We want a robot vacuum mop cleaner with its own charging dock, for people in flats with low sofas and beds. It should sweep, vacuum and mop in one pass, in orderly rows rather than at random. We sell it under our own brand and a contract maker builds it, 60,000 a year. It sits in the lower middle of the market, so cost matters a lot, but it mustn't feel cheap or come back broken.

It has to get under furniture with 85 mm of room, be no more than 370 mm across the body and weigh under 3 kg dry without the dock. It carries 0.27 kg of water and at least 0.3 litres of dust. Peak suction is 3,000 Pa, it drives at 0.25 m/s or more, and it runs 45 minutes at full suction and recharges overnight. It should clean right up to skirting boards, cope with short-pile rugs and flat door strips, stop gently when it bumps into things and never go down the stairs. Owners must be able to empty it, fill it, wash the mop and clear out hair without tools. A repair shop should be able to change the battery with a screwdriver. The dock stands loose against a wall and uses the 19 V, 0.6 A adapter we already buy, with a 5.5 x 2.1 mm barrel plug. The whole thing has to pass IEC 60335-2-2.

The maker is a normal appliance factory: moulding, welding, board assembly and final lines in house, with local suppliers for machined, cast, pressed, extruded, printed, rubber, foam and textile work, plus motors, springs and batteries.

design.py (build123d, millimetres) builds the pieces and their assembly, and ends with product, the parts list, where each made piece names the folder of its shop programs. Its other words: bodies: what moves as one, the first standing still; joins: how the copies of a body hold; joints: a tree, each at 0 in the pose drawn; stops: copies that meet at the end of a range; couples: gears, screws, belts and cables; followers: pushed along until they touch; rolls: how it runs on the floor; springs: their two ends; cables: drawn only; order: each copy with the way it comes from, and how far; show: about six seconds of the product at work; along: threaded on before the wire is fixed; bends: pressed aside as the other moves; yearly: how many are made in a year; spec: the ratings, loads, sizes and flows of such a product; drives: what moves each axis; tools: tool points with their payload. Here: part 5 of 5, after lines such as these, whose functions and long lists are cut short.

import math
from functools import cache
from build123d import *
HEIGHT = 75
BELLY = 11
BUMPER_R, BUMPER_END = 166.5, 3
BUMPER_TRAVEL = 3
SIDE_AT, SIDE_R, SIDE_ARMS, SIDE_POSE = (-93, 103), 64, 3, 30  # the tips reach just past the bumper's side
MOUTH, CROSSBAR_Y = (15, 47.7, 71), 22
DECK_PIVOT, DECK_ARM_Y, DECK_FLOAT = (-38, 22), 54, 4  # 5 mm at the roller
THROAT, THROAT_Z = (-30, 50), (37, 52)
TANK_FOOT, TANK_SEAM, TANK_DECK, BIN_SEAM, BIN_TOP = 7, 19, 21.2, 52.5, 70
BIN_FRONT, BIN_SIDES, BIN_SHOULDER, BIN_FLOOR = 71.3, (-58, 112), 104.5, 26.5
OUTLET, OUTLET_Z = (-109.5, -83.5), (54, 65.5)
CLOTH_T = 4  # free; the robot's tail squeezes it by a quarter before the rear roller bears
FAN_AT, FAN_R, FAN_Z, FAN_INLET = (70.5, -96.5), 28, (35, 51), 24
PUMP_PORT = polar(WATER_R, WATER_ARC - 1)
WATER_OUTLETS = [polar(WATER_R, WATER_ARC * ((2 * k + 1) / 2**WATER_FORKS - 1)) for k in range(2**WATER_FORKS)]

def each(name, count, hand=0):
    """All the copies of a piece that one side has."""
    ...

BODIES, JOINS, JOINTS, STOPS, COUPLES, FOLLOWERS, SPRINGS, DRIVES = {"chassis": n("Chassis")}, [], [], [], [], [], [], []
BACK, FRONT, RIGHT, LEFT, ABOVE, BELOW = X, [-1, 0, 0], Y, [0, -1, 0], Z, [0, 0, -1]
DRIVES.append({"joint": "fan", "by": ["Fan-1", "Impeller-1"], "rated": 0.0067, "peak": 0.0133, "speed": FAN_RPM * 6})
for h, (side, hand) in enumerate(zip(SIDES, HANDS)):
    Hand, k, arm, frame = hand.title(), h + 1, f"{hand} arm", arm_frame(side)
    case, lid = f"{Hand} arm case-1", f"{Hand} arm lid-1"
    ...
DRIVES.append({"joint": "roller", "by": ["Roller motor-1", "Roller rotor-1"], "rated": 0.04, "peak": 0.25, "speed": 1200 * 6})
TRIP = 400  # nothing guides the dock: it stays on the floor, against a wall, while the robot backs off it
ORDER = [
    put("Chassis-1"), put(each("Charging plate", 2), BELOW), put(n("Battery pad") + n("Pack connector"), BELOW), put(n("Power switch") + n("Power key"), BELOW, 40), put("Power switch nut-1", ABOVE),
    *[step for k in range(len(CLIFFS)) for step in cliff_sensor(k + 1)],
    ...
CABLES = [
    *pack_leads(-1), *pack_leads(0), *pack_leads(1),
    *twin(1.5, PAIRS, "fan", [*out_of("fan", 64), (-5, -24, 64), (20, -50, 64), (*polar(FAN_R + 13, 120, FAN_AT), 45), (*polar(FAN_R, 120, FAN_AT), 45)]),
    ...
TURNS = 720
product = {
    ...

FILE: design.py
    "bends": [["Bellows-1", "Brush deck-1"], *[[bundle, "Dock base-1"] for bundle in each("Side bristles", 2 * SIDE_ARMS)],
              *[[leaf, plate] for leaf, plate in zip(each("Dock contact", 2), each("Charging plate", 2))]],
    "rolls": {"along": FRONT, "wheels": [["left wheel", "Tyre-1"], ["right wheel", "Tyre-2"], ["caster roller", "Caster roller-1"], ["rear roller", "Rear roller-1"]]},
    "drives": DRIVES,
    "tools": [{"on": "Tank-1", "at": [BIN_SHOULDER, 0, (TANK_FOOT + TANK_DECK) / 2], "payload_kg": 0.27}],  # a full tank of water
    # Rails. Battery: 14.4 V from the 4S pack, 5 A at the peak, through the power switch and a 5 A fuse. 5 V, 1 A: step-down converter on the main board.
    #   3.3 V, 0.4 A: regulator from 5 V. Charge: 19 V, 0.6 A from a plug-in adapter (not drawn) by the dock's socket, fuse and contacts and the two plates to the charger on the main board:
    #   a MAX1873T, which holds 0.55 A and 16.8 V by itself and also starts on a pack that has cut off; the processor reads its current and stops it at the end of charge or when the pack is hot.
    # The processor chops the pack's voltage down to the motors' 12 V.
    # Wheel motors, 1 A stalled: one DRV8871 each, which limits them to 0.49 A, or 0.4 N m at the wheel; their Hall encoders and drop switches go to the processor, all by the "wheel" sockets.
    # Roller motor, 5 A stalled and cut off at 2 A, and side motors, 0.5 A stalled and cut off at 0.25 A: low-side transistors with shunts and flyback diodes, by the "roller" and "side brush" sockets.
    # Fan, 1.8 A: its own driver, with a speed input and output, by the "fan" socket. Pump, 5 V 0.1 A: a transistor, by the "tank" socket and the bay's contacts.
    # Bin switch: "tank" socket. Cliff sensors: "cliff" sockets. Infrared boards and bump switches: "front" sockets. The middle cliff sensor and infrared board: "nose" socket.
    # Button and its lamps: "button" socket.
    # There are no brakes. The power switch cuts all drives; the button, a dropped wheel or a missing bin stops them through the processor.
    "cables": CABLES,
    "order": ORDER,
    "show": [
        {"move": {"roll": -150, "dock": 150}, "seconds": 1.5},
        {"move": {"roll": -TRIP, "dock": TRIP, "roller": 2 * TURNS, "left side brush": TURNS, "right side brush": TURNS, "fan": 4 * TURNS}, "seconds": 3, "steady": True},
        {"move": {"bumper": BUMPER_TRAVEL, "deck": DECK_FLOAT}, "seconds": 0.5},
        {"move": {"bumper": 0, "deck": 0, "roll": 0, "dock": 0}, "seconds": 2},
    ],
    "spec": {
        "size": [None, 2 * BUMPER_R, HEIGHT], "volts": 14.4,
        "grams": 2500 + 120,
        "flows": [  # from the mouth to the bin's flap, from the filter to the fan, and from the pump to the cloth
            {"of": "air", "bar": 0.03, "in": [MOUTH[1] - 2, 10, BELLY], "out": [BIN_FRONT, 10, sum(THROAT_Z) / 2], "bore": 5},
            {"of": "air", "bar": 0.03, "in": [BIN_SHOULDER + 6, FAN_AT[1], sum(OUTLET_Z) / 2], "out": [*FAN_AT, FAN_Z[1] + 1], "bore": 8},
            {"of": "water", "bar": 0.1, "in": [*PUMP_PORT, TANK_SEAM - 4], "out": [*WATER_OUTLETS[0], CLOTH_T + 1], "bore": 0.5},
        ],
    },
}
